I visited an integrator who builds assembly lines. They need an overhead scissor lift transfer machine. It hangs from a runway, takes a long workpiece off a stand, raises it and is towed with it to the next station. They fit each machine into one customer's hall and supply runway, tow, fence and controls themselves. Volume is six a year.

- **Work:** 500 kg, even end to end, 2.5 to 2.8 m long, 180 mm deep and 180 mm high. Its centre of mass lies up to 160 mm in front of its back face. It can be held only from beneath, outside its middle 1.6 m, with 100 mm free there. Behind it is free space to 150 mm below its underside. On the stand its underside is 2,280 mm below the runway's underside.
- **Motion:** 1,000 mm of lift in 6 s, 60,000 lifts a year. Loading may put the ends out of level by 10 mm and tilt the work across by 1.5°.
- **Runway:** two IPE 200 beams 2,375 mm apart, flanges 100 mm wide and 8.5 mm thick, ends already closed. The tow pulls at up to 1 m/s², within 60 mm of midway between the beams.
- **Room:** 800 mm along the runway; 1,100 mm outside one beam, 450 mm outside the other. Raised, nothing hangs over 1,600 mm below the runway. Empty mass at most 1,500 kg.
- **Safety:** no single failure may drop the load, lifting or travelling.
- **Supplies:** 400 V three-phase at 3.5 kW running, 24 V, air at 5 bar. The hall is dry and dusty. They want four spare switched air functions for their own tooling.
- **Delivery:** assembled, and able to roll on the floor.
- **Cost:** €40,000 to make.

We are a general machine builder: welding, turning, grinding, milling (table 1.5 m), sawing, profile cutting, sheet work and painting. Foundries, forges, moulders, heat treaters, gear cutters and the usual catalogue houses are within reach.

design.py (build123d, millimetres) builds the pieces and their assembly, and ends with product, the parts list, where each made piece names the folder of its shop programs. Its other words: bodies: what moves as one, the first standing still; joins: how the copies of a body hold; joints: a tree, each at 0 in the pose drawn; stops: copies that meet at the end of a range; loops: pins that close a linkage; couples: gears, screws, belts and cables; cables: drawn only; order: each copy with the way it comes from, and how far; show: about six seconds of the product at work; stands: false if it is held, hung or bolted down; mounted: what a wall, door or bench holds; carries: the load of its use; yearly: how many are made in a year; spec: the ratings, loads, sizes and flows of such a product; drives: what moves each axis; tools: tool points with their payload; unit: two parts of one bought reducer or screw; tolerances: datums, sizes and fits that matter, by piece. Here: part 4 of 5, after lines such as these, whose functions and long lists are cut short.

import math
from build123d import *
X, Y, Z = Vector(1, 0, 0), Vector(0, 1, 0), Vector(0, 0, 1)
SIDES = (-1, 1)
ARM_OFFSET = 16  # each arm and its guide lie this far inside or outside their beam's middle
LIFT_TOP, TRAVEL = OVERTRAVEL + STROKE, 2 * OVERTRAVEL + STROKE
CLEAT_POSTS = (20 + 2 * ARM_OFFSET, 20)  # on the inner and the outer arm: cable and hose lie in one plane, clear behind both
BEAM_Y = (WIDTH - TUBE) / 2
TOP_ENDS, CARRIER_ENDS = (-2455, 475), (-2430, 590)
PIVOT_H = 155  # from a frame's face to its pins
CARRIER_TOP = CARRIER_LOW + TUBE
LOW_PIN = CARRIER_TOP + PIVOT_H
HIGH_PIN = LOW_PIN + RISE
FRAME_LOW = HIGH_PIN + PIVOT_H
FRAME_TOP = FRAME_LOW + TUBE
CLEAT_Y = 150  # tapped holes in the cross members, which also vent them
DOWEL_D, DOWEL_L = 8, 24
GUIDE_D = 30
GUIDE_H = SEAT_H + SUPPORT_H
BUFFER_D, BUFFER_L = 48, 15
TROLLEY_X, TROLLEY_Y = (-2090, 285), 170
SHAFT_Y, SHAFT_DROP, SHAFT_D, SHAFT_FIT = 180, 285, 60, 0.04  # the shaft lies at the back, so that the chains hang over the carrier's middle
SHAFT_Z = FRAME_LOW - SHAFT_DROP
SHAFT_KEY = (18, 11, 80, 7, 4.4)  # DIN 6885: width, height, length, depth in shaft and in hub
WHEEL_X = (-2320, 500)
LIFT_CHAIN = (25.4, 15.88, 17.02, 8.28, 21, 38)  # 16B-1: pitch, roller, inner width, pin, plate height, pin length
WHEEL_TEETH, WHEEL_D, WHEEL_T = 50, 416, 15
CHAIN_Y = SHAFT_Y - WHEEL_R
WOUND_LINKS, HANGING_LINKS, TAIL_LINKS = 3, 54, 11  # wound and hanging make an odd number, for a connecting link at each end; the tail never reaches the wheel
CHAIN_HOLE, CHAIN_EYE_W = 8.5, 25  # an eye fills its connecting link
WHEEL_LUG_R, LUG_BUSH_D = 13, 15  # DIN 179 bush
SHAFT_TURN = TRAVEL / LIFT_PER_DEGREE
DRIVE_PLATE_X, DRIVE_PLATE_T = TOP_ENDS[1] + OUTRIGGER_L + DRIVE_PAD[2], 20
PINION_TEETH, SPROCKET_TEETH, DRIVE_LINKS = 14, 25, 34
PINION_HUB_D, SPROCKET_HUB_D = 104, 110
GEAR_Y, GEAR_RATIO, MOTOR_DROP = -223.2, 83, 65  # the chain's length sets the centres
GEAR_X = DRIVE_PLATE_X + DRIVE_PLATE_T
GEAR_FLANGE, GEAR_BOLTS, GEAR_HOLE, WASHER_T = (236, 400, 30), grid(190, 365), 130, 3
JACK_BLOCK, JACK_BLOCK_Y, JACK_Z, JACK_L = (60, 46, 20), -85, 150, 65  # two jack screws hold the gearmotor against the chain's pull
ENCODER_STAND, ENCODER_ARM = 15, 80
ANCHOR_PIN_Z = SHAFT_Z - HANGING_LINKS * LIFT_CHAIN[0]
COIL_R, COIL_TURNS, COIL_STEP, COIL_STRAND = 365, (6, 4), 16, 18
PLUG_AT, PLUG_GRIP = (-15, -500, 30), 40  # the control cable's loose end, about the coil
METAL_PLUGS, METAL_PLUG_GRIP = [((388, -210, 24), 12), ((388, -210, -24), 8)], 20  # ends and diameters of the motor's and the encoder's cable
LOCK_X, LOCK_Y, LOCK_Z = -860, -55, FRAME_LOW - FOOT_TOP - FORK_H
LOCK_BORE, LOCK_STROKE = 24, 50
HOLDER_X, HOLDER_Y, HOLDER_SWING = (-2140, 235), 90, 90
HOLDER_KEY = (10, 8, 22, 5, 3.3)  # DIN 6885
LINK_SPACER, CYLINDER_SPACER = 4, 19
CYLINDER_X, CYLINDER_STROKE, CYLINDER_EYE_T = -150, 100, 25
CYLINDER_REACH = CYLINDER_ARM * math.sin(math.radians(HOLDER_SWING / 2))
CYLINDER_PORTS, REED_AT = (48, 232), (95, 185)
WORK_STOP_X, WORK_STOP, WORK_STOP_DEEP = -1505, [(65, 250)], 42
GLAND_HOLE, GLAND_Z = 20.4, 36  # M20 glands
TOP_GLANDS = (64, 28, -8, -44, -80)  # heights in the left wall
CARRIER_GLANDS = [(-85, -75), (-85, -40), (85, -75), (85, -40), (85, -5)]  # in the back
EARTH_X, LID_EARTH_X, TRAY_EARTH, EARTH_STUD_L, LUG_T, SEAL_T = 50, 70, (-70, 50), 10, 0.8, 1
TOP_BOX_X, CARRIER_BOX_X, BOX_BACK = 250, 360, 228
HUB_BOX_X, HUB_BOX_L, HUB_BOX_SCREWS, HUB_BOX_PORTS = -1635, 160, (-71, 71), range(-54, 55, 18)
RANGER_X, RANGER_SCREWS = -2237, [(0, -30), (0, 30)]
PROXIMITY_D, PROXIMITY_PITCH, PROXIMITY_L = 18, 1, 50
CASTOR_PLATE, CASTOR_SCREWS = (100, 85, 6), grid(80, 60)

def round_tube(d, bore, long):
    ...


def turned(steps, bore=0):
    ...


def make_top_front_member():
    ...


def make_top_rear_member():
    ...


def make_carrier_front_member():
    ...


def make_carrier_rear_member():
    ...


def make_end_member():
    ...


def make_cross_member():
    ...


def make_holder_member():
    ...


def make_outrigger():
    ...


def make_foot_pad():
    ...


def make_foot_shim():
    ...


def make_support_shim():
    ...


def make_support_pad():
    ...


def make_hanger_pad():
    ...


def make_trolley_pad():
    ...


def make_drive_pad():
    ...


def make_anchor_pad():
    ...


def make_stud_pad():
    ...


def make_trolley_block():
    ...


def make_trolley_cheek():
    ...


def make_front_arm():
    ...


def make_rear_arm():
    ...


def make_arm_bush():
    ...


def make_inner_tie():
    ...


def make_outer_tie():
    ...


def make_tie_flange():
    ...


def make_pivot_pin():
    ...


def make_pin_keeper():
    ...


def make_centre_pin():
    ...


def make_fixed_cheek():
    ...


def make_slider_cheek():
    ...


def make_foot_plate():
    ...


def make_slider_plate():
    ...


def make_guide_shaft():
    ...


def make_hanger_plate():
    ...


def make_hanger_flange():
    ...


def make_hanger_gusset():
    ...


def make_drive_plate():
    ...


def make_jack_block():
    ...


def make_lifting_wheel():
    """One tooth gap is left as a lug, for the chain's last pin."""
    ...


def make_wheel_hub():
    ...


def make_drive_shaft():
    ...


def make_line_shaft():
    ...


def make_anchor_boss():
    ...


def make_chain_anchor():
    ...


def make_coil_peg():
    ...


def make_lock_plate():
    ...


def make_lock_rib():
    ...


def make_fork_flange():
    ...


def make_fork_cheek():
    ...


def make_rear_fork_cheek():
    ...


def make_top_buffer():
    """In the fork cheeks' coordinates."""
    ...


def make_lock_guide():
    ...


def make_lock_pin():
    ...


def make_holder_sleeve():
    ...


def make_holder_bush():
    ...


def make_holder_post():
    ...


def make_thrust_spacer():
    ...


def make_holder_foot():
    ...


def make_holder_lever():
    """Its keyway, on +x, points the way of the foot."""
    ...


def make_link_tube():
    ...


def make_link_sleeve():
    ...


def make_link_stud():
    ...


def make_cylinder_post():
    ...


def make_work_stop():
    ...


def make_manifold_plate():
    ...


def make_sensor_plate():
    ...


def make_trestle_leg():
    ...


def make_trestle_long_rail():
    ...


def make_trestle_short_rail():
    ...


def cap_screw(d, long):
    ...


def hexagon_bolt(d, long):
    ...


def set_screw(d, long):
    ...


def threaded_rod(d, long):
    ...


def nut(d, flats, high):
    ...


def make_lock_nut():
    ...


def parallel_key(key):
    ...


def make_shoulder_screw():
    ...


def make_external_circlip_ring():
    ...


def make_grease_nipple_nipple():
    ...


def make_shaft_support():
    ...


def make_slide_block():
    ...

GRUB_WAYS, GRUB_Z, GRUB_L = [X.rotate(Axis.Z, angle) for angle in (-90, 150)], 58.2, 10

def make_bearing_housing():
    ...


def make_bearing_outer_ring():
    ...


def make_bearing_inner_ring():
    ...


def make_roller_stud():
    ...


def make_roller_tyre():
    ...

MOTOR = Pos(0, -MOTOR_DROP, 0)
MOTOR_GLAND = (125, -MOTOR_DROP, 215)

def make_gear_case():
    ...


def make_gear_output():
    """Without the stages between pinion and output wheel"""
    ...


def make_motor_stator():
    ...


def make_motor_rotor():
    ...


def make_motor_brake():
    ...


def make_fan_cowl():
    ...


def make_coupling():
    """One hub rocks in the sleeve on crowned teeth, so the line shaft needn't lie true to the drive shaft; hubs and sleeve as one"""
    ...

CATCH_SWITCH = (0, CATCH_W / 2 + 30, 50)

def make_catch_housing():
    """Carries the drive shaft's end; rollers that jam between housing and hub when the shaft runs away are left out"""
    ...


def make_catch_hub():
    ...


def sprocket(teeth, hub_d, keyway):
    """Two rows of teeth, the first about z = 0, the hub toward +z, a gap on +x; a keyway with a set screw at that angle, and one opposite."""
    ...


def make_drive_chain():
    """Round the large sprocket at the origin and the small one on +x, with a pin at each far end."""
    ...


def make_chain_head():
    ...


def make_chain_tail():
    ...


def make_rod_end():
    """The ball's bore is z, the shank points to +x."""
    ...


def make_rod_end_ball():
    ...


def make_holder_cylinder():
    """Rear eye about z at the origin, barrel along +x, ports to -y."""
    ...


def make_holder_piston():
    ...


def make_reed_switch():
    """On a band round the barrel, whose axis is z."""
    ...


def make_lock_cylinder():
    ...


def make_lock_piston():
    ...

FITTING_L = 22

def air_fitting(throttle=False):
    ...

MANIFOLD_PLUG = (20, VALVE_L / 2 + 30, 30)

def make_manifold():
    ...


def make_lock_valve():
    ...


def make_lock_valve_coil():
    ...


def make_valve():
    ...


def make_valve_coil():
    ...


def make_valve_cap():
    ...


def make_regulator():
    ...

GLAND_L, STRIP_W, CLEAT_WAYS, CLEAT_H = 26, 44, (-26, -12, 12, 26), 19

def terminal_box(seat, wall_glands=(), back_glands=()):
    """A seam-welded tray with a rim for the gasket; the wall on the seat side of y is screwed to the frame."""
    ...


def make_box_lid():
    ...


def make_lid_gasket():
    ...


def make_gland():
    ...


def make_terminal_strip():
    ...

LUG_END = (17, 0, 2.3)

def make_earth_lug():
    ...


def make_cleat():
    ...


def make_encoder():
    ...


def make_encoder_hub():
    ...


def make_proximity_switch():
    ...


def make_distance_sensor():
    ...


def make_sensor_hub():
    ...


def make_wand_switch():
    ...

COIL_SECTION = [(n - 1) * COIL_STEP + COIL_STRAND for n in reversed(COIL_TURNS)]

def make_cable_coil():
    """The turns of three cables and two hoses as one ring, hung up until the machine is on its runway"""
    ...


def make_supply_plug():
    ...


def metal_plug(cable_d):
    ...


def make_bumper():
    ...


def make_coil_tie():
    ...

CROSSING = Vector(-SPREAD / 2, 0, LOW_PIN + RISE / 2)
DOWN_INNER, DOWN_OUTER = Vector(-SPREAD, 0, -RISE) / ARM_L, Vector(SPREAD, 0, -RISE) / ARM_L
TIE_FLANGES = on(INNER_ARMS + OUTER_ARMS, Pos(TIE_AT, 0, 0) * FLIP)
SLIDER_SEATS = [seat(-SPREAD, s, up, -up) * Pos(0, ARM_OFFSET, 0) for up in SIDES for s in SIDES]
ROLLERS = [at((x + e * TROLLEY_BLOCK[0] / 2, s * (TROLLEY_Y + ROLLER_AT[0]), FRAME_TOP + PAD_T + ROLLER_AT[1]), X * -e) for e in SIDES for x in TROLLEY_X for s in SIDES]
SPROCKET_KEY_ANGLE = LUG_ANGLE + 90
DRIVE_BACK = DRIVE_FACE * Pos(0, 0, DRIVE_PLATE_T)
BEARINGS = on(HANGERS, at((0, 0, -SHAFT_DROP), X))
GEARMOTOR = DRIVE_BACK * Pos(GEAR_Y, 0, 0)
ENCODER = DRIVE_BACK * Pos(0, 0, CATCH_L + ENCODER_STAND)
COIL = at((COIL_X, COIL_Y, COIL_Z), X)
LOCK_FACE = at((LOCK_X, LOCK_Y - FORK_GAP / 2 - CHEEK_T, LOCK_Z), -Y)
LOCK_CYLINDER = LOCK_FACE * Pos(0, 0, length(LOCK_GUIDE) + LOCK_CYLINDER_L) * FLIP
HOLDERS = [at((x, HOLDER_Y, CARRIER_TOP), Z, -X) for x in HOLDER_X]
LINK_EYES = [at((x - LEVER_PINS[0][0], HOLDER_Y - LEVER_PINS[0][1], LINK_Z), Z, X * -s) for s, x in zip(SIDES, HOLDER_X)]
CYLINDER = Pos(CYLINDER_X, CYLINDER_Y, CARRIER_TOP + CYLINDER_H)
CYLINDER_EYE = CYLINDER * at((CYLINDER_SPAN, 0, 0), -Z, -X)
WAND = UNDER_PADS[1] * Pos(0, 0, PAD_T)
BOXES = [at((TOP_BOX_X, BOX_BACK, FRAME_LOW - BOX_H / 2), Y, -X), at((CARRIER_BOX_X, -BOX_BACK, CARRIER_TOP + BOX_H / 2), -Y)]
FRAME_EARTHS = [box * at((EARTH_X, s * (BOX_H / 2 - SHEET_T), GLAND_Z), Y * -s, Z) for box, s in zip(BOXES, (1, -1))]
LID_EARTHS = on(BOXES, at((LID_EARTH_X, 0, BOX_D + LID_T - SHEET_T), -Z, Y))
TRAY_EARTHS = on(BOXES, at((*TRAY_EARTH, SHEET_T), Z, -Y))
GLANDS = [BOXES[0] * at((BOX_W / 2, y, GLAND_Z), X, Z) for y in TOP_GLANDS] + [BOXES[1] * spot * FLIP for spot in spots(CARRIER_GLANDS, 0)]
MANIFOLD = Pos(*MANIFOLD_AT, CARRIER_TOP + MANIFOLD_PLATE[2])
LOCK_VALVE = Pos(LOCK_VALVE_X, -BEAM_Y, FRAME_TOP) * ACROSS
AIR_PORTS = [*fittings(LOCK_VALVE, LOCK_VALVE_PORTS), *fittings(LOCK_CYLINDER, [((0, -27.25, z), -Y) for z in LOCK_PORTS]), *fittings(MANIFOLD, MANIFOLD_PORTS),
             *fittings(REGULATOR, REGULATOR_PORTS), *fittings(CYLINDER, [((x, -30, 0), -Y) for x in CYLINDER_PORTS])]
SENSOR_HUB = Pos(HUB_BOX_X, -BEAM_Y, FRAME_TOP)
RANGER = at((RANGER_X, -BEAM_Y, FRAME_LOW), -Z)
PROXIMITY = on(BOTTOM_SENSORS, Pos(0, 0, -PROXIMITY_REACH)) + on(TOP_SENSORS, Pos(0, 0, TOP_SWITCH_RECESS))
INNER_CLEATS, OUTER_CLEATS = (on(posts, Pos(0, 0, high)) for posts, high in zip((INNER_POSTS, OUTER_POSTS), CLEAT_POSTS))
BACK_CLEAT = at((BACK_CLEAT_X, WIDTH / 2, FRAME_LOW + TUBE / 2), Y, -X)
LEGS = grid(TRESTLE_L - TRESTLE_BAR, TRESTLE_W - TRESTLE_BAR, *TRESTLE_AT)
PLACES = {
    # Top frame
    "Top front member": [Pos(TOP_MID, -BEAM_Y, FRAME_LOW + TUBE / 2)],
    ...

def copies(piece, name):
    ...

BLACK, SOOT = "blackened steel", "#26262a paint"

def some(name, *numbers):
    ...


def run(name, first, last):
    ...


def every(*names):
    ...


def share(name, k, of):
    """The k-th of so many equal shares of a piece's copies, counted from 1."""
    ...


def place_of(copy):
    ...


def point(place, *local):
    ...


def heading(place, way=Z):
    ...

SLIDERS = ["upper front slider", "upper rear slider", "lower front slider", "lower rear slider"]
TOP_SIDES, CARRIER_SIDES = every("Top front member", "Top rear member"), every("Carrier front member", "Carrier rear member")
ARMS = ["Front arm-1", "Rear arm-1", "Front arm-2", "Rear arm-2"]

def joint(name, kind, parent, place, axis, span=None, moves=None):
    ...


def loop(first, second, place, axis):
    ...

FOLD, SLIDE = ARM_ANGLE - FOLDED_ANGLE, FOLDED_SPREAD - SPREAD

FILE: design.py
JOINTS = [
    joint("lift shaft", "hinge", "top frame", (WHEEL_X[1], SHAFT_Y, SHAFT_Z), -X, [0, SHAFT_TURN]),
    joint("gear output", "hinge", "top frame", GEARMOTOR.position, -X),
    joint("motor rotor", "hinge", "top frame", point(GEARMOTOR * MOTOR, 0, 0, 290), -X),
    joint("lift", "slide", "top frame", (0, 0, LOW_PIN), Z, [0, TRAVEL], "carrier"),
    joint("inner arms", "hinge", "top frame", (0, 0, HIGH_PIN), Y, [0, FOLD]),
    joint("outer arms", "hinge", "carrier", (0, 0, LOW_PIN), -Y, [0, FOLD]),
    *[joint(body, "slide", "top frame" if k < 2 else "carrier", point(SLIDER_SEATS[k], 0, 0, GUIDE_H), -X, [0, SLIDE]) for k, body in enumerate(SLIDERS)],
    joint("holders", "hinge", "carrier", HOLDERS[1].position, Z, [0, HOLDER_SWING], "right holder"),
    joint("left holder", "hinge", "carrier", HOLDERS[0].position, Z, [0, HOLDER_SWING]),
    joint("holder link", "hinge", "right holder", LINK_EYES[1].position, -Z, [0, HOLDER_SWING]),
    joint("holder cylinder", "hinge", "carrier", CYLINDER.position, Z, [-1, 4]),  # free on its screw; the lever sways it from 0 to 3
    joint("holder piston", "slide", "holder cylinder", point(CYLINDER, 250, 0, 0), -X, [0, 2 * CYLINDER_REACH]),
    joint("fall lock", "slide", "top frame", LOCK_FACE.position, Y, [0, LOCK_STROKE], "lock pin"),  # shot through the lock plate's eye at the top of the lift
    # The whole machine travels along Y on these rollers, towed at its tow pad; runway and travel drive belong to the line and are left out
    *[joint(f"track roller {k}", "hinge", "top frame", place.position, X) for k, place in enumerate(ROLLERS, 1)],
]
LOOPS = [
    loop("inner arms", "outer arms", CROSSING, Y),
    *[loop("outer arms" if k < 2 else "inner arms", body, point(SLIDER_SEATS[k], 0, ARM_OFFSET, PIVOT_H), Y) for k, body in enumerate(SLIDERS)],
    loop("holder link", "left holder", LINK_EYES[0].position, Z),
    loop("holder piston", "right holder", CYLINDER_EYE.position, Z),
]


# Order of assembly

def put(parts, way=None, travel=150):
    return {"put": [parts] if isinstance(parts, str) else parts} | ({"from": list(way), "travel": travel} if way else {})


def along_axis(parts, travel=60, sign=1):
    """Screws, nuts and pins come in along their own z; those that come the same way share a step."""
    ways = {}
    for copy in parts:
        ways.setdefault(tuple(round(v, 4) + 0 for v in heading(place_of(copy)) * sign), []).append(copy)
    return [put(alike, way, travel) for way, alike in ways.items()]


def group(name, way, travel, *steps):
    return [{"group": name, "steps": list(steps)}, put(f"@{name}", way, travel)]


def ladder(sides, cross, ends, *more):
    return [put(sides[0]), put(cross, Y), *more, put(sides[1], Y), put(ends[0], -X, 200), put(ends[1], X, 200)]


def hanger_steps(k):
    return [*group(f"hanger {k}", -Z, 100, put(f"Hanger flange-{k}"), put(f"Hanger plate-{k}", -Z), put(share("Hanger gusset", k, 2), X * SIDES[k - 1])), *along_axis(share("Hanger screw", k, 2) + share("Dowel", 7 + k, 10))]


def bearing_steps(k, travel):
    return [put([f"Bearing {part}-{k}" for part in ("housing", "outer ring", "inner ring")], heading(BEARINGS[k - 1]), travel), *along_axis(share("Bearing washer", k, 2)),
            *along_axis(share("Bearing screw", k, 2))]


def wheel_steps(k):
    way = X * SIDES[k - 1]
    return [*group(f"wheel {k}", way, 350, put(f"Lifting wheel-{k}"), put(f"Wheel hub-{k}", way), put(f"Lug bush-{k}", way)), *along_axis([f"Hub set screw-{k}"])]


def guide_steps(k):
    """One corner's slider on its shaft, and the fixed clevis on the same beam."""
    up, out = heading(SLIDER_SEATS[k - 1]), Y * SIDES[(k - 1) % 2]
    slider = group(f"slider {k}", X, 200, put(f"Slider plate-{k}"), put(share("Slider cheek", k, 4), up), put(f"Pin keeper-{4 + k}", out), put(f"Slide block-{k}", -up), *along_axis(share("Block screw", k, 4), 80))
    return [put([*share("Support shim", k, 4), f"Foot shim-{k}"], up),
            *group(f"guide {k}", up, 200, put(f"Guide shaft-{k}"), *slider, put(f"Buffer-{k}", X), put(f"Shaft support-{2 * k - 1}", -X), put(f"Shaft support-{2 * k}", X)),
            *along_axis(share("Support screw", k, 4), 30),
            *group(f"clevis {k}", up, 100, put(f"Foot plate-{k}"), put(share("Fixed cheek", k, 4), up), put(f"Pin keeper-{k}", out)), *along_axis(share("Foot screw", k, 7) + share("Dowel", k, 10))]


def arm_steps(k, way):
    return group(f"arm {k}", way, 150, put(ARMS[k - 1]), *along_axis(share("Arm bush", k, 4), 30, -1))


def tie_steps(k, tube, way):
    return [*group(f"tie {k}", way, 150, put(tube), *along_axis(share("Tie flange", k, 2), 30, -1)),
            *[{"put": share("Tie screw", n, 4), "path": [list(heading(TIE_FLANGES[n - 1]) * 60), list(heading(TIE_FLANGES[n - 1], X) * 700)]} for n in (2 * k - 1, 2 * k)]]


def pin_steps(pins, numbers):
    return [*along_axis(pins, 80, -1), *along_axis(some("Circlip", *numbers), 15), *along_axis(some("Grease nipple", *numbers), 20)]


def box_steps(k, box, glands):
    out = heading(BOXES[k - 1])
    inward = lambda copy: (point(BOXES[k - 1], 0, 0, GLAND_Z) - place_of(copy).position).Z / 8
    through_opening = lambda parts, clear: [{"put": [copy], "path": [list(heading(place_of(copy)) * clear), [0, 0, inward(copy)], list(out * 100)]} for copy in parts]
    (frame_lug, tray_lug, lid_lug), (tray_nut, lid_nut) = share("Earth lug", k, 2), share("Earth nut", k, 2)
    return [*group(f"box {k}", out, 150, put(box), put(tray_lug, out), put(tray_nut, out), *along_axis(run("Cable gland", *glands), 20), *through_opening(run("Gland nut", *glands), 25),
                   put(f"Terminal strip-{k}", out), *along_axis(share("Strip screw", k, 2), 90)),
            *through_opening([*share("Box screw seal", k, 2), frame_lug, *share("Box screw", k, 2), f"Earth screw-{k}"], 35),
            *group(f"lid {k}", out, 150, put(f"Box lid-{k}"), put([f"Lid gasket-{k}", lid_lug], -out), put(lid_nut, -out)), *along_axis(share("Lid screw", k, 2), 20)]


def holder_steps(k, lever_steps):
    (foot_key, lever_key), washers, nuts = (share(name, k, 2) for name in ("Holder key", "Post washer", "Post nut"))
    return [*along_axis(share("Holder bush", k, 2), 50, -1), put(f"Holder post-{k}", -Z, 400), put(f"Thrust spacer-{k}", Z, 200), put([foot_key, lever_key], -X, 20),
            *lever_steps, put(f"Holder foot-{k}", -Z), *along_axis(washers), *along_axis(nuts)]


TOP_STEPS = [
    *ladder(TOP_SIDES, every("Top cross member"), every("Top end member")),
    put(every("Outrigger"), X), put("Drive pad-1", X), put(every("Top foot pad", "Top support pad", "Hanger pad"), -Z), put(every("Trolley pad", "Tow pad"), Z),
    put(every("Trolley block"), Z), *along_axis(every("Trolley block screw")),
    *[step for k in range(1, 9) for step in group(f"trolley cheek {k}", Z, 160, put(f"Trolley cheek-{k}"), put([f"Track roller stud-{k}", f"Track roller-{k}"], heading(ROLLERS[k - 1])), *along_axis([f"Track roller nut-{k}"]))],
    *along_axis(every("Trolley cheek screw")),
    put("Foot shim-7", -Z), *group("lock fork", -Z, 100, put("Fork flange-1"), put(every("Fork cheek", "Rear fork cheek"), -Z)), *along_axis(share("Foot screw", 7, 7) + share("Dowel", 7, 10)),
    put("Top buffer-1", -Z, 220), *along_axis(every("Top buffer screw")), *along_axis(some("Proximity switch", 3, 4)), *along_axis(some("Proximity nut", 5, 6), 80),
    put("Lock guide-1", -Y), *along_axis(every("Lock guide screw"), 100),
    *group("lock cylinder", -Y, 150, put(every("Lock cylinder", "Lock piston rod")), put("Lock pin-1", Y), *along_axis(some("Speed controller", 1, 2))), *along_axis(every("Lock cylinder screw"), 130),
    *guide_steps(1), *guide_steps(2), *box_steps(1, "Top terminal box-1", (1, 5)),
    *hanger_steps(1), *hanger_steps(2), *bearing_steps(2, 100),
    *group("drive shaft", X, 700, put("Drive shaft-1"), *along_axis(["Shaft key-2"]), *wheel_steps(2), *along_axis(some("Shaft key", 3, 4)), put("Shaft sprocket-1", X, 250), *along_axis(["Hub set screw-5"])),
    *group("drive plate", X, 150, put("Drive plate-1"), put(every("Jack block"), X)), *along_axis(every("Drive plate washer")), *along_axis(every("Drive plate screw") + share("Dowel", 10, 10)),
    *along_axis(["Shaft key-5"]), put(every("Safety catch housing", "Safety catch hub"), X), *along_axis(every("Safety catch screw"), 130),
    *group("gearmotor", X, 150, put(every("Gear case", "Gear output shaft", "Motor stator", "Motor rotor", "Motor brake", "Fan cowl")), *along_axis(some("Shaft key", 8, 9), 15)),
    *along_axis(every("Gearmotor washer")), *along_axis(every("Gearmotor screw"), 50),
    put("Motor sprocket-1", -X, 88), *along_axis(["Hub set screw-6"]), {"put": ["Drive chain-1"], "in_place": "wound"},
    *[step for k in (1, 2) for step in group(f"jack {k}", Y, 60, put(f"Jack screw-{k}"), put(f"Jack nut-{k}", -Y))],
    *along_axis(["Shaft key-1"]), put("Coupling-1", -X),
    *group("line shaft", -X, 2600, put("Line shaft-1"), *along_axis(["Shaft key-7"])), *along_axis(some("Hub set screw", 3, 4)),
    *bearing_steps(1, 200), *along_axis(["Shaft key-6"]), *wheel_steps(1), *along_axis(every("Bearing grub screw"), 20),
    put("Encoder spacer-1", X), put(every("Encoder", "Encoder hub"), X), *along_axis(every("Encoder screw"), 100),
    put(every("Lock valve", "Lock valve coil"), Z), put("Sensor hub-1", Z), put("Distance sensor-1", -Z), put(some("Cleat", 1, 2), Z), put("Cleat-9", Y),
    *[step for k, way in ((1, Y), (2, -Y)) for step in group(f"limit switch {k}", way, 60, put(f"Sensor plate-{k}"), put(f"Proximity switch-{k}", way), *along_axis(share("Proximity nut", k, 3)))],
    *along_axis(every("Top device screw") + some("Cleat screw", 1, 2, 9, 10, 11), 30), *along_axis(run("Air fitting", 1, 3)),
]
SCISSOR_STEPS = [
    *arm_steps(1, DOWN_INNER), *arm_steps(2, DOWN_INNER), *pin_steps(some("Pivot pin", 1, 2), (1, 2)), *tie_steps(1, "Inner tie-1", DOWN_INNER.cross(Y)),
    *arm_steps(3, -Z), *arm_steps(4, -Z), *pin_steps(some("Pivot pin", 5, 6) + every("Centre pin"), (5, 6, 9, 10)), *tie_steps(2, "Outer tie-1", DOWN_OUTER.cross(Y)),
    put(every("Long cleat post", "Short cleat post"), Y), put(run("Cleat", 10, 13), Y), put(every("Long post screw", "Short post screw"), Y),
]
CARRIER_STEPS = [
    *ladder(CARRIER_SIDES, every("Carrier cross member"), every("Carrier end member"),
            *[step for k in (1, 2) for step in group(f"holder member {k}", Y, 150, put(f"Holder member-{k}"), put(f"Holder sleeve-{k}", Z, 200))]),
    put(every("Carrier foot pad", "Carrier support pad", "Anchor pad"), Z, 200), *along_axis(every("Stud pad")), put(every("Anchor boss", "Cylinder post"), Z),
    *guide_steps(3), *guide_steps(4),
    put(some("Foot shim", 5, 6), Z), *group("lock plate", Z, 100, put("Lock plate-1"), put(some("Foot plate", 5, 6), -Z), put(every("Lock rib"), -Y)), *along_axis(run("Foot screw", 17, 24) + run("Dowel", 9, 12)),
    *holder_steps(1, [put("Holder lever-1", Z)]),
    *holder_steps(2, group("holder cylinder", Z, 150, put(every("Holder cylinder", "Holder piston rod", "Reed switch")), put("Link nut-3", X), put(["Rod end-3", "Rod end ball-3"], X), *along_axis(some("Speed controller", 3, 4)),
                           put("Cylinder spacer-1", Z), put("Holder lever-2", Z), put("Cylinder eye screw-1", -Z))),
    put("Cylinder pivot screw-1", Z),
    put(every("Link spacer"), Z),
    *group("holder link", Z, 600, put("Link tube-1"), put("Link sleeve-1", -X, 300), *along_axis(every("Link stud"), 40, -1), *along_axis(some("Link nut", 1, 2), 40, -1), put(["Rod end-1", "Rod end ball-1"], -X), put(["Rod end-2", "Rod end ball-2"], X)),
    *along_axis(every("Link screw")),
    *[step for k in (1, 2) for step in group(f"anchor {k}", Z, 80, put(f"Chain anchor-{k}"), put(f"Anchor nut-{k}", -Z))],
    put("Work stop stud-1", -Z), put(every("Work stop", "Work switch", "Bumper"), -Z),
    put("Manifold plate-1", Z), *along_axis(some("Carrier device screw", 1, 2)), put(every("Manifold", "Valve", "Valve coil", "Valve cap"), Z), put("Regulator-1", Z), put(run("Cleat", 3, 8), Z),
    *along_axis(run("Carrier device screw", 3, 7) + run("Cleat screw", 3, 8) + every("Valve screw"), 80), *along_axis(run("Air fitting", 4, 8), 15),
    *box_steps(2, "Carrier terminal box-1", (6, 10)),
]
TRESTLE_STEPS = [
    put(share("Trestle long rail", 1, 2)), put("Trestle leg-1", -X), put("Trestle leg-3", X), put(every("Trestle short rail"), Y), put(some("Trestle leg", 2, 4), Y), put(share("Trestle long rail", 2, 2), Y),
    put(every("Castor plate"), -Z), *[put([f"Castor fork-{k}", f"Castor wheel-{k}"], -Z) for k in range(1, 5)], *[{"put": [copy], "path": [list(-Z * 20), list(Y * math.copysign(80, y))]} for copy, (_, y) in zip(every("Castor screw"), CASTOR_SCREWS * len(LEGS))],
]
# Weldments are tapped, bored and painted before anything is bolted to them. Carrier and trestle come from below here;
# in the shop the carrier lies on the trestle, and a crane lowers the top frame onto it
ORDER = [
    *TOP_STEPS, *SCISSOR_STEPS, *group("carrier", -Z, 700, *CARRIER_STEPS), *group("trestle", -Z, 400, *TRESTLE_STEPS), *pin_steps(some("Pivot pin", 3, 4, 7, 8), (3, 4, 7, 8)),
    {"put": every("Lifting chain head", "Lifting chain tail"), "in_place": "opened"},
    put("Coil peg-1", X), {"put": ["Supply cable coil-1"], "in_place": "wound"}, {"put": every("Coil tie"), "in_place": "tied"}, put(every("Supply plug", "Motor plug", "Encoder plug"), -Z),
]

# Chains, cables and hoses

POWER_D, TRUNK_D, HOSE_D, LEAD_D, BEND = 12, 10, 8, 6, 3.5  # bends in diameters
CHAIN_ROW_D, EARTH_D = 14, 3
SHEATH, HOSE, LEAD = "black rubber", "black plastic", "white plastic"
ROOF, DECK = FRAME_TOP + CLEAT_H / 2, CARRIER_TOP + CLEAT_H / 2  # heights of the runs through the cleats
FRONT_WAYS, REAR_WAYS = ([s * CLEAT_Y + y for y in CLEAT_WAYS] for s in SIDES)
BEHIND = 325  # the runs pass the rear pivots this far back
PIVOT_BOW = (-15, 350, HIGH_PIN - 30)  # the arm cable's slack for folding, behind the upper pivot
SPARE_LOOP, SPARE_R = Vector(RANGER_X + 105, -BEAM_Y, FRAME_LOW - 100), 52


def station(body, place, way):
    return [body, list(Vector(place)), list(Vector(way).normalized())]


def legs(body, d, *corners):
    """Stations of a run that goes straight from corner to corner."""
    corners = [Vector(corner) for corner in corners]
    ways = [(b - a).normalized() for a, b in zip(corners, corners[1:])]
    stations = [station(body, corners[0], ways[0])]
    for corner, before, after in zip(corners[1:], ways, ways[1:]):
        reach = d * (1 + (BEND - 1) * math.tan(math.radians(before.get_angle(after) / 2)))
        stations += [station(body, corner - before * reach, before), station(body, corner + after * reach, after)]
    return stations + [station(body, corners[-1], ways[-1])]


def cable(d, finish, *runs):
    return {"d": d, "finish": finish, "through": [stop for stations in runs for stop in stations]}


def fixed(body, d, finish, *corners):
    return cable(d, finish, legs(body, d, *corners))


def hanging_chain(x):
    hanging = lambda row, drop=0: [station("top frame", (row, CHAIN_Y, SHAFT_Z - drop), -Z), station("carrier", (row, CHAIN_Y, ANCHOR_PIN_Z + TAIL_LINKS * LIFT_CHAIN[0]), -Z)]
    rollers = cable(CHAIN_ROW_D, BLACK, [station("lift shaft", (x, SHAFT_Y - WHEEL_D / 2 - 3, SHAFT_Z), -Z)], hanging(x, 62))
    return [rollers] + [cable(CHAIN_ROW_D, BLACK, hanging(x + s * (LIFT_CHAIN[5] - CHAIN_ROW_D) / 2)) for s in SIDES]


def from_gland(n, out):
    """From the terminal strip through a gland, to a corner so far outside the box."""
    gland = GLANDS[n - 1]
    if n <= len(TOP_GLANDS):
        y = TOP_GLANDS[n - 1]
        return [point(BOXES[0], STRIP_W / 2, 0.7 * y, GLAND_Z - 2), point(gland, 0, 0, -40), point(gland, 0, 0, out)]
    x, y = CARRIER_GLANDS[n - 1 - len(TOP_GLANDS)]
    return [point(BOXES[1], math.copysign(STRIP_W / 2, x), 0.7 * y, 45), point(BOXES[1], x, y, 45), point(gland, 0, 0, out)]


def from_fitting(n, out):
    return [point(AIR_PORTS[n - 1], 0, 0, z) for z in (FITTING_L - 14, FITTING_L + out)]


def from_hub(n, y, z):
    """From a plug of the sensor hub over the beam's edge, and down."""
    plug = point(SENSOR_HUB, HUB_BOX_PORTS[n - 1], 42, 10)
    return [plug, (plug.X, y, plug.Z), (plug.X, y, z)]


def to_proximity(n, out=30):
    """From the left, to a corner so far behind the switch's plug, and into it."""
    plug, corner = (point(PROXIMITY[n - 1], 0, 0, PROXIMITY_L + 25 + z) for z in (0, out))
    return [corner - X * 70, corner, plug]


def from_coil(angle):
    """On the coil's face toward the frame."""
    return point(COIL * Rot(0, 0, angle), COIL_R, 0, -COIL_SECTION[1] / 2)


def from_plug(end, side, d, *angles, r=COIL_R + 22):
    """Up from a plug, and round one face of the coil."""
    face = side * (COIL_SECTION[1] / 2 + d / 2 + 2.5)
    turns = [COIL * Rot(0, 0, angle) for angle in angles]
    return [station("top frame", point(COIL, *end) + X * side * d, Z), *[station("top frame", point(place, r, 0, face), heading(place, Y)) for place in turns]]


def along_back(way, x, z, back=0):
    """Round the drive plate, through the cleat behind the top frame, and at x down to z and so far back."""
    _, y, high = point(BACK_CLEAT, 0, way, CLEAT_H / 2)
    return [(DRIVE_PLATE_X - 35, y + 18, high), (TOP_ENDS[1], y, high), (x, y, high), (x, y + back, z)]


def into_top_box(n, out, back=0):
    corners = from_gland(n, out)[::-1]
    return along_back(CLEAT_WAYS[n - 1], corners[0].X, corners[0].Z, back) + corners


def down_arms(way):
    """Down the upper half of the rear inner arm and the lower half of the outer, with an open bow behind the crossing."""
    return [station(body, point(cleat, x, way, CLEAT_H / 2), heading(cleat, X)) for body, cleats in (("inner arms", INNER_CLEATS), ("outer arms", OUTER_CLEATS)) for cleat in cleats for x in (-10, 10)]


MOTOR_INLET, MOTOR_EARTH, CATCH_INLET = point(GEARMOTOR, *MOTOR_GLAND), point(GEARMOTOR, 125, 50 - MOTOR_DROP, 260), point(DRIVE_BACK, *CATCH_SWITCH)
ENCODER_PLUG, RANGER_PLUG = point(ENCODER, 50, 0, 32), point(RANGER, 44, 0, 36)
HUB_INLET, VALVE_PLUG, LOCK_SWITCH = point(SENSOR_HUB, HUB_BOX_L / 2 + 15, 0, 10), point(LOCK_VALVE, 0, 40, 50), point(LOCK_CYLINDER, -31, 0, 48)
VALVES_PLUG, WAND_INLET = point(MANIFOLD, *MANIFOLD_PLUG), point(WAND, 38, 0, 25)
REEDS = [point(place, 36.3, 0, 0) for place in PLACES["Reed switch"]]
CABLES = [
    *[strand for x in WHEEL_X for strand in hanging_chain(x)],
    # Motor, encoder and control cable, each from its own plug; the catch's contact; the frame's earth bond from the motor
    cable(POWER_D, SHEATH, from_plug(METAL_PLUGS[0][0], 1, POWER_D, -10, 10), legs("top frame", POWER_D, MOTOR_INLET + (-50, 200, 340), MOTOR_INLET + (-50, 0, 340), MOTOR_INLET - X * 50, MOTOR_INLET)),
    cable(HOSE_D, SHEATH, from_plug(METAL_PLUGS[1][0], -1, HOSE_D, -10), legs("top frame", HOSE_D, *[ENCODER_PLUG + step for step in ((-110, 150, 120), (-110, 80, 120), (0, 80, 120), (0, 80, 0), (0, 0, 0))])),
    cable(POWER_D, SHEATH, from_plug(PLUG_AT, -1, POWER_D, *range(-60, 30, 20), r=COIL_R), legs("top frame", POWER_D, (GEAR_X + 15, 380, FRAME_LOW + 77), *into_top_box(3, 78, 40))),

    fixed("top frame", LEAD_D, SHEATH, CATCH_INLET, CATCH_INLET + Z * 60, (GEAR_X + 14, 300, FRAME_LOW + 39), (GEAR_X + 14, 345, FRAME_LOW + 39), *into_top_box(1, 48)),
    fixed("top frame", LEAD_D, "green plastic", MOTOR_EARTH, MOTOR_EARTH + Z * 365, (GEAR_X + 14, MOTOR_EARTH.Y, FRAME_LOW + 65), (GEAR_X + 14, 345, FRAME_LOW + 60), *into_top_box(2, 57)),
    # Trunk to the hub; from there to lock valve, lock switch, the four proximity switches and the distance sensor
    fixed("top frame", TRUNK_D, SHEATH, *from_gland(4, 62), *[from_gland(4, 62)[-1] + step for step in ((0, 85, 0), (0, 85, 285))], (40, 200, ROOF), (-120, FRONT_WAYS[1], ROOF), (HUB_INLET.X + 160, FRONT_WAYS[1], ROOF),
          HUB_INLET + X * 60, HUB_INLET),
    fixed("top frame", LEAD_D, SHEATH, *from_hub(7, -175, ROOF)[:2], VALVE_PLUG + (-95, 75, -40), VALVE_PLUG - X * 25, VALVE_PLUG),
    fixed("top frame", LEAD_D, SHEATH, *from_hub(6, -165, FRAME_LOW - 8), (LOCK_X - 240, -165, FRAME_LOW - 8), LOCK_SWITCH - X * 110, LOCK_SWITCH),
    *[fixed("top frame", LEAD_D, SHEATH, *from_hub(port, y, FRAME_LOW - 8), (x, y, FRAME_LOW - 8), *to_proximity(n, out))
      for n, port, x, y, out in ((1, 5, -1450, -150, 30), (3, 4, LOCK_X - 300, -135, 30), (4, 3, LOCK_X - 320, -120, 45), (2, 2, -1550, -105, 30))],
    cable(LEAD_D, LEAD, legs("top frame", LEAD_D, *from_hub(1, -176, FRAME_LOW + 90), *[(TROLLEY_X[0] + x, -176, FRAME_LOW + z) for x, z in ((100, 90), (100, -20), (30, -20))]),
          [station("top frame", SPARE_LOOP + (Z * SPARE_R).rotate(Axis.Y, -45 * k) + Y * (24 - k), (-X).rotate(Axis.Y, -45 * k)) for k in range(25)], [station("top frame", RANGER_PLUG, -X)]),
    # Earth wires from each strip to frame, tray and lid
    *[fixed(body, EARTH_D, "green plastic", point(lug, *LUG_END), point(lug, *LUG_END) + heading(lug, X) * 12, *[point(box, *corner) for corner in corners])
      for body, box, s, frame_lug, tray_lug, lid_lug in zip(("top frame", "carrier"), BOXES, (1, -1), FRAME_EARTHS, TRAY_EARTHS, LID_EARTHS)
      for lug, corners in ((frame_lug, [(EARTH_X, 75 * s, 65), (EARTH_X, 57 * s, 52), (STRIP_W / 2, 57 * s, 52)]), (tray_lug, [(-60, 0, 25), (-STRIP_W / 2, 0, 25)]),
                           (lid_lug, [(40, 55, 68), (-50, 55, 68), (-50, 45, 40), (-STRIP_W / 2, 45, 40)]))],
    # Air for the fall lock
    fixed("top frame", HOSE_D, HOSE, from_coil(100), (DRIVE_PLATE_X - 40, 0, from_coil(100).Z), (TOP_ENDS[1] - 50, 0, ROOF), (130, 0, ROOF), (-200, FRONT_WAYS[2], ROOF), (LOCK_X - 140, FRONT_WAYS[2], ROOF), *from_fitting(1, 68)[::-1]),
    *[fixed("top frame", HOSE_D, HOSE, *from_fitting(2 + k, 106 + 20 * k), (LOCK_X - 320, 20 * k - 100, LOCK_Z + 140 - 40 * k), from_fitting(4 + k, 90 - 30 * k)[1] - X * 190,
            *from_fitting(4 + k, 90 - 30 * k)[::-1]) for k in (0, 1)],
    # Cable and hose down the rear arms
    cable(TRUNK_D, SHEATH, legs("top frame", TRUNK_D, *from_gland(5, 30)), [station("top frame", PIVOT_BOW, -X - Z / 4)], down_arms(CLEAT_WAYS[1]),
          legs("carrier", TRUNK_D, (30, BEHIND, LOW_PIN - 15), (145, BEHIND, LOW_PIN - 85), (145, BEAM_Y - 40, DECK), (145, -40, DECK), *from_gland(6, 120)[::-1])),
    cable(HOSE_D, HOSE, legs("top frame", HOSE_D, from_coil(40), *along_back(CLEAT_WAYS[3], 20, HIGH_PIN + 70)), down_arms(CLEAT_WAYS[2]),
          legs("carrier", HOSE_D, (20, BEHIND, LOW_PIN - 35), (120, BEHIND, LOW_PIN - 100), (120, REAR_WAYS[3], DECK + 25), (-50, REAR_WAYS[3], DECK), (LOCK_X, REAR_WAYS[3], DECK), *from_fitting(9, 80)[::-1])),
    # Regulator to manifold; manifold to holder cylinder
    fixed("carrier", HOSE_D, HOSE, *from_fitting(10, 90), (WORK_STOP_X + 85, REAR_WAYS[2], DECK), (HOLDER_X[0] - 120, REAR_WAYS[2], DECK), from_fitting(6, 80)[1] + Y * 200, *from_fitting(6, 80)[::-1]),
    *[cable(HOSE_D, HOSE, legs("carrier", HOSE_D, *from_fitting(7 + k, 55 - 15 * k), (WORK_STOP_X - 340, y, DECK + 25), (WORK_STOP_X - 80, y, DECK), (CYLINDER_X + x, y, DECK), *[from_fitting(11 + k, out)[1] for out in (110, 90)]),
            [station("holder cylinder", place, Y) for place in from_fitting(11 + k, 5)[::-1]]) for k, (x, y) in enumerate(zip(CYLINDER_PORTS, FRONT_WAYS[::-1]))],
    # Carrier box to manifold, work switch and reed switches
    fixed("carrier", TRUNK_D, SHEATH, *from_gland(7, BOX_BACK + FRONT_WAYS[1]), (60, FRONT_WAYS[1], DECK), (WORK_STOP_X - 400, FRONT_WAYS[1], DECK), VALVES_PLUG + (110, 90, -25), VALVES_PLUG + Y * 60, VALVES_PLUG),
    fixed("carrier", LEAD_D, LEAD, *from_gland(8, 85), (380, -143, DECK), (200, -143, DECK), (120, FRONT_WAYS[0], DECK), (CYLINDER_X - 150, FRONT_WAYS[0], DECK),
          (CYLINDER_X - 250, FRONT_WAYS[0], DECK - 30), WAND_INLET + X * 60, WAND_INLET),
    *[cable(LEAD_D, SHEATH, legs("carrier", LEAD_D, *from_gland(9 + k, 110), (CARRIER_BOX_X - 40, 10 * k - 70, DECK + 30), reed + (0, 10 * k - 170, 0), reed - Y * 100, reed - Y * 80),
            [station("holder cylinder", reed, Y)]) for k, reed in enumerate(REEDS)],
]

if __name__ == "__main__":
    assembly = Compound(children=[
        *copies(make_top_front_member(), "Top front member"),  # Top front member
        *copies(make_top_rear_member(), "Top rear member"),  # Top rear member
        *copies(make_end_member(), "Top end member"),  # Top end member
        *copies(make_cross_member(), "Top cross member"),  # Top cross member
        *copies(make_foot_pad(), "Top foot pad"),  # Top foot pad
        *copies(make_support_pad(), "Top support pad"),  # Top support pad
        *copies(make_hanger_pad(), "Hanger pad"),  # Hanger pad
        *copies(make_trolley_pad(), "Trolley pad"),  # Trolley pad
        *copies(make_foot_pad(), "Tow pad"),  # Tow pad
        *copies(make_outrigger(), "Outrigger"),  # Outrigger
        *copies(make_drive_pad(), "Drive pad"),  # Drive pad
        *copies(make_trolley_block(), "Trolley block"),  # Trolley block
        *copies(cap_screw(10, 50), "Trolley block screw"),  # Trolley block screw
        *copies(make_trolley_cheek(), "Trolley cheek"),  # Trolley cheek
        *copies(cap_screw(16, 45), "Trolley cheek screw"),  # Trolley cheek screw
        *copies(make_roller_stud(), "Track roller stud"),  # Track roller stud
        *copies(make_roller_tyre(), "Track roller"),  # Track roller
        *copies(nut(24, 36, 12), "Track roller nut"),  # Track roller nut
        *copies(make_hanger_flange(), "Hanger flange"),  # Hanger flange
        *copies(make_hanger_plate(), "Hanger plate"),  # Hanger plate
        *copies(make_hanger_gusset(), "Hanger gusset"),  # Hanger gusset
        *copies(cap_screw(10, 25), "Hanger screw"),  # Hanger screw
        *copies(make_bearing_housing(), "Bearing housing"),  # Bearing housing
        *copies(make_bearing_outer_ring(), "Bearing outer ring"),  # Bearing outer ring
        *copies(make_bearing_inner_ring(), "Bearing inner ring"),  # Bearing inner ring
        *copies(set_screw(10, GRUB_L), "Bearing grub screw"),  # Bearing grub screw
        *copies(round_tube(30, 17, WASHER_T), "Bearing washer"),  # Bearing washer
        *copies(hexagon_bolt(16, 40), "Bearing screw"),  # Bearing screw
        *copies(make_drive_plate(), "Drive plate"),  # Drive plate
        *copies(round_tube(30, 17, WASHER_T), "Drive plate washer"),  # Drive plate washer
        *copies(cap_screw(16, 40), "Drive plate screw"),  # Drive plate screw
        *copies(make_drive_shaft(), "Drive shaft"),  # Drive shaft
        *copies(make_coupling(), "Coupling"),  # Coupling
        *copies(make_line_shaft(), "Line shaft"),  # Line shaft
        *copies(make_lifting_wheel(), "Lifting wheel"),  # Lifting wheel
        *copies(make_wheel_hub(), "Wheel hub"),  # Wheel hub
        *copies(round_tube(LUG_BUSH_D + 0.02, CHAIN_HOLE, CHAIN_EYE_W), "Lug bush"),  # Lug bush
        *copies(parallel_key(SHAFT_KEY), "Shaft key"),  # Shaft key
        *copies(set_screw(12, 20), "Hub set screw"),  # Hub set screw
        *copies(sprocket(SPROCKET_TEETH, SPROCKET_HUB_D, SPROCKET_KEY_ANGLE), "Shaft sprocket"),  # Shaft sprocket
        *copies(sprocket(PINION_TEETH, PINION_HUB_D, 0), "Motor sprocket"),  # Motor sprocket
        *copies(make_drive_chain(), "Drive chain"),  # Drive chain
        *copies(make_catch_housing(), "Safety catch housing"),  # Safety catch housing
        *copies(make_catch_hub(), "Safety catch hub"),  # Safety catch hub
        *copies(cap_screw(16, 110), "Safety catch screw"),  # Safety catch screw
        *copies(make_jack_block(), "Jack block"),  # Jack block
        *copies(hexagon_bolt(12, JACK_L), "Jack screw"),  # Jack screw
        *copies(nut(12, 18, 10.8), "Jack nut"),  # Jack nut
        *copies(make_gear_case(), "Gear case"),  # Gear case
        *copies(make_gear_output(), "Gear output shaft"),  # Gear output shaft
        *copies(make_motor_stator(), "Motor stator"),  # Motor stator
        *copies(make_motor_rotor(), "Motor rotor"),  # Motor rotor
        *copies(make_motor_brake(), "Motor brake"),  # Motor brake
        *copies(make_fan_cowl(), "Fan cowl"),  # Fan cowl
        *copies(round_tube(30, 17, WASHER_T), "Gearmotor washer"),  # Gearmotor washer
        *copies(cap_screw(16, 45), "Gearmotor screw"),  # Gearmotor screw
        *copies(make_encoder(), "Encoder"),  # Encoder
        *copies(make_encoder_hub(), "Encoder hub"),  # Encoder hub
        *copies(round_tube(14, 6.4, ENCODER_STAND), "Encoder spacer"),  # Encoder spacer
        *copies(cap_screw(6, 25), "Encoder screw"),  # Encoder screw
        *copies(make_chain_head(), "Lifting chain head"),  # Lifting chain head
        *copies(make_chain_tail(), "Lifting chain tail"),  # Lifting chain tail
        *copies(make_chain_anchor(), "Chain anchor"),  # Chain anchor
        *copies(nut(20, 30, 10), "Anchor nut"),  # Anchor nut
        *copies(make_front_arm(), "Front arm"),  # Front arm
        *copies(make_rear_arm(), "Rear arm"),  # Rear arm
        *copies(make_arm_bush(), "Arm bush"),  # Arm bush
        *copies(make_inner_tie(), "Inner tie"),  # Inner tie
        *copies(make_outer_tie(), "Outer tie"),  # Outer tie
        *copies(make_tie_flange(), "Tie flange"),  # Tie flange
        *copies(cap_screw(12, 30), "Tie screw"),  # Tie screw
        *copies(make_foot_shim(), "Foot shim"),  # Foot shim
        *copies(make_foot_plate(), "Foot plate"),  # Foot plate
        *copies(cap_screw(10, 25), "Foot screw"),  # Foot screw
        *copies(turned([(DOWEL_D, DOWEL_L)]), "Dowel"),  # Dowel
        *copies(make_fixed_cheek(), "Fixed cheek"),  # Fixed cheek
        *copies(make_slider_plate(), "Slider plate"),  # Slider plate
        *copies(make_slider_cheek(), "Slider cheek"),  # Slider cheek
        *copies(make_slide_block(), "Slide block"),  # Slide block
        *copies(cap_screw(6, 60), "Block screw"),  # Block screw
        *copies(make_guide_shaft(), "Guide shaft"),  # Guide shaft
        *copies(make_support_shim(), "Support shim"),  # Support shim
        *copies(make_shaft_support(), "Shaft support"),  # Shaft support
        *copies(cap_screw(8, 25), "Support screw"),  # Support screw
        *copies(round_tube(BUFFER_D, GUIDE_D - 1, BUFFER_L), "Buffer"),  # Buffer
        *copies(make_pivot_pin(), "Pivot pin"),  # Pivot pin
        *copies(make_pin_keeper(), "Pin keeper"),  # Pin keeper
        *copies(make_centre_pin(), "Centre pin"),  # Centre pin
        *copies(make_external_circlip_ring(), "Circlip"),  # Circlip
        *copies(make_grease_nipple_nipple(), "Grease nipple"),  # Grease nipple
        *copies(make_carrier_front_member(), "Carrier front member"),  # Carrier front member
        *copies(make_carrier_rear_member(), "Carrier rear member"),  # Carrier rear member
        *copies(make_end_member(), "Carrier end member"),  # Carrier end member
        *copies(make_cross_member(), "Carrier cross member"),  # Carrier cross member
        *copies(make_holder_member(), "Holder member"),  # Holder member
        *copies(make_foot_pad(), "Carrier foot pad"),  # Carrier foot pad
        *copies(make_support_pad(), "Carrier support pad"),  # Carrier support pad
        *copies(make_anchor_pad(), "Anchor pad"),  # Anchor pad
        *copies(make_anchor_boss(), "Anchor boss"),  # Anchor boss
        *copies(make_stud_pad(), "Stud pad"),  # Stud pad
        *copies(make_cylinder_post(), "Cylinder post"),  # Cylinder post
        *copies(make_work_stop(), "Work stop"),  # Work stop
        *copies(threaded_rod(12, 50), "Work stop stud"),  # Work stop stud
        *copies(make_bumper(), "Bumper"),  # Bumper
        *copies(make_lock_plate(), "Lock plate"),  # Lock plate
        *copies(make_lock_rib(), "Lock rib"),  # Lock rib
        *copies(make_fork_flange(), "Fork flange"),  # Fork flange
        *copies(make_fork_cheek(), "Fork cheek"),  # Fork cheek
        *copies(make_rear_fork_cheek(), "Rear fork cheek"),  # Rear fork cheek
        *copies(make_top_buffer(), "Top buffer"),  # Top buffer
        *copies(cap_screw(8, 55), "Top buffer screw"),  # Top buffer screw
        *copies(make_lock_guide(), "Lock guide"),  # Lock guide
        *copies(cap_screw(6, 60), "Lock guide screw"),  # Lock guide screw
        *copies(make_lock_cylinder(), "Lock cylinder"),  # Lock cylinder
        *copies(make_lock_piston(), "Lock piston rod"),  # Lock piston rod
        *copies(make_lock_pin(), "Lock pin"),  # Lock pin
        *copies(cap_screw(5, 110), "Lock cylinder screw"),  # Lock cylinder screw
        *copies(make_holder_sleeve(), "Holder sleeve"),  # Holder sleeve
        *copies(make_holder_bush(), "Holder bush"),  # Holder bush
        *copies(make_holder_post(), "Holder post"),  # Holder post
        *copies(parallel_key(HOLDER_KEY), "Holder key"),  # Holder key
        *copies(make_holder_foot(), "Holder foot"),  # Holder foot
        *copies(make_thrust_spacer(), "Thrust spacer"),  # Thrust spacer
        *copies(make_holder_lever(), "Holder lever"),  # Holder lever
        *copies(round_tube(60, 21, 4), "Post washer"),  # Post washer
        *copies(make_lock_nut(), "Post nut"),  # Post nut
        *copies(make_rod_end(), "Rod end"),  # Rod end
        *copies(make_rod_end_ball(), "Rod end ball"),  # Rod end ball
        *copies(round_tube(22, 16.2, LINK_SPACER), "Link spacer"),  # Link spacer
        *copies(cap_screw(16, 50), "Link screw"),  # Link screw
        *copies(make_link_stud(), "Link stud"),  # Link stud
        *copies(nut(16, 24, 8), "Link nut"),  # Link nut
        *copies(make_link_tube(), "Link tube"),  # Link tube
        *copies(make_link_sleeve(), "Link sleeve"),  # Link sleeve
        *copies(make_holder_cylinder(), "Holder cylinder"),  # Holder cylinder
        *copies(make_holder_piston(), "Holder piston rod"),  # Holder piston rod
        *copies(make_shoulder_screw(), "Cylinder pivot screw"),  # Cylinder pivot screw
        *copies(round_tube(22, 16.2, CYLINDER_SPACER), "Cylinder spacer"),  # Cylinder spacer
        *copies(hexagon_bolt(16, 65), "Cylinder eye screw"),  # Cylinder eye screw
        *copies(make_reed_switch(), "Reed switch"),  # Reed switch
        *copies(make_manifold_plate(), "Manifold plate"),  # Manifold plate
        *copies(make_manifold(), "Manifold"),  # Manifold
        *copies(make_valve(), "Valve"),  # Valve
        *copies(make_valve_coil(), "Valve coil"),  # Valve coil
        *copies(make_valve_cap(), "Valve cap"),  # Valve cap
        *copies(cap_screw(4, 75), "Valve screw"),  # Valve screw
        *copies(make_lock_valve(), "Lock valve"),  # Lock valve
        *copies(make_lock_valve_coil(), "Lock valve coil"),  # Lock valve coil
        *copies(make_regulator(), "Regulator"),  # Regulator
        *copies(air_fitting(), "Air fitting"),  # Air fitting
        *copies(air_fitting(throttle=True), "Speed controller"),  # Speed controller
        *copies(terminal_box(1, wall_glands=TOP_GLANDS), "Top terminal box"),  # Top terminal box
        *copies(terminal_box(-1, back_glands=CARRIER_GLANDS), "Carrier terminal box"),  # Carrier terminal box
        *copies(round_tube(11, 6.7, SEAL_T), "Box screw seal"),  # Box screw seal
        *copies(cap_screw(6, 12), "Box screw"),  # Box screw
        *copies(make_box_lid(), "Box lid"),  # Box lid
        *copies(make_lid_gasket(), "Lid gasket"),  # Lid gasket
        *copies(cap_screw(5, 12), "Lid screw"),  # Lid screw
        *copies(make_earth_lug(), "Earth lug"),  # Earth lug
        *copies(cap_screw(5, 10), "Earth screw"),  # Earth screw
        *copies(nut(5, 8, 4.7), "Earth nut"),  # Earth nut
        *copies(make_terminal_strip(), "Terminal strip"),  # Terminal strip
        *copies(cap_screw(4, 12), "Strip screw"),  # Strip screw
        *copies(make_gland(), "Cable gland"),  # Cable gland
        *copies(nut(20, 26, 6), "Gland nut"),  # Gland nut
        *copies(make_coil_peg(), "Coil peg"),  # Coil peg
        *copies(make_cable_coil(), "Supply cable coil"),  # Supply cable coil
        *copies(make_coil_tie(), "Coil tie"),  # Coil tie
        *copies(make_supply_plug(), "Supply plug"),  # Supply plug
        *copies(metal_plug(METAL_PLUGS[0][1]), "Motor plug"),  # Motor plug
        *copies(metal_plug(METAL_PLUGS[1][1]), "Encoder plug"),  # Encoder plug
        *copies(make_wand_switch(), "Work switch"),  # Work switch
        *copies(make_sensor_hub(), "Sensor hub"),  # Sensor hub
        *copies(make_distance_sensor(), "Distance sensor"),  # Distance sensor
        *copies(make_sensor_plate(), "Sensor plate"),  # Sensor plate
        *copies(make_proximity_switch(), "Proximity switch"),  # Proximity switch
        *copies(nut(18, 24, 4), "Proximity nut"),  # Proximity nut
        *copies(make_cleat(), "Cleat"),  # Cleat
        *copies(cap_screw(6, 25), "Cleat screw"),  # Cleat screw
        *copies(round_tube(16, 6.4, CLEAT_POSTS[0]), "Long cleat post"),  # Long cleat post
        *copies(round_tube(16, 6.4, CLEAT_POSTS[1]), "Short cleat post"),  # Short cleat post
        *copies(cap_screw(6, 80), "Long post screw"),  # Long post screw
        *copies(cap_screw(6, 50), "Short post screw"),  # Short post screw
        *copies(cap_screw(6, 12), "Top device screw"),  # Top device screw
        *copies(cap_screw(6, 14), "Carrier device screw"),  # Carrier device screw
        *copies(make_trestle_leg(), "Trestle leg"),  # Trestle leg
        *copies(make_trestle_long_rail(), "Trestle long rail"),  # Trestle long rail
        *copies(make_trestle_short_rail(), "Trestle short rail"),  # Trestle short rail
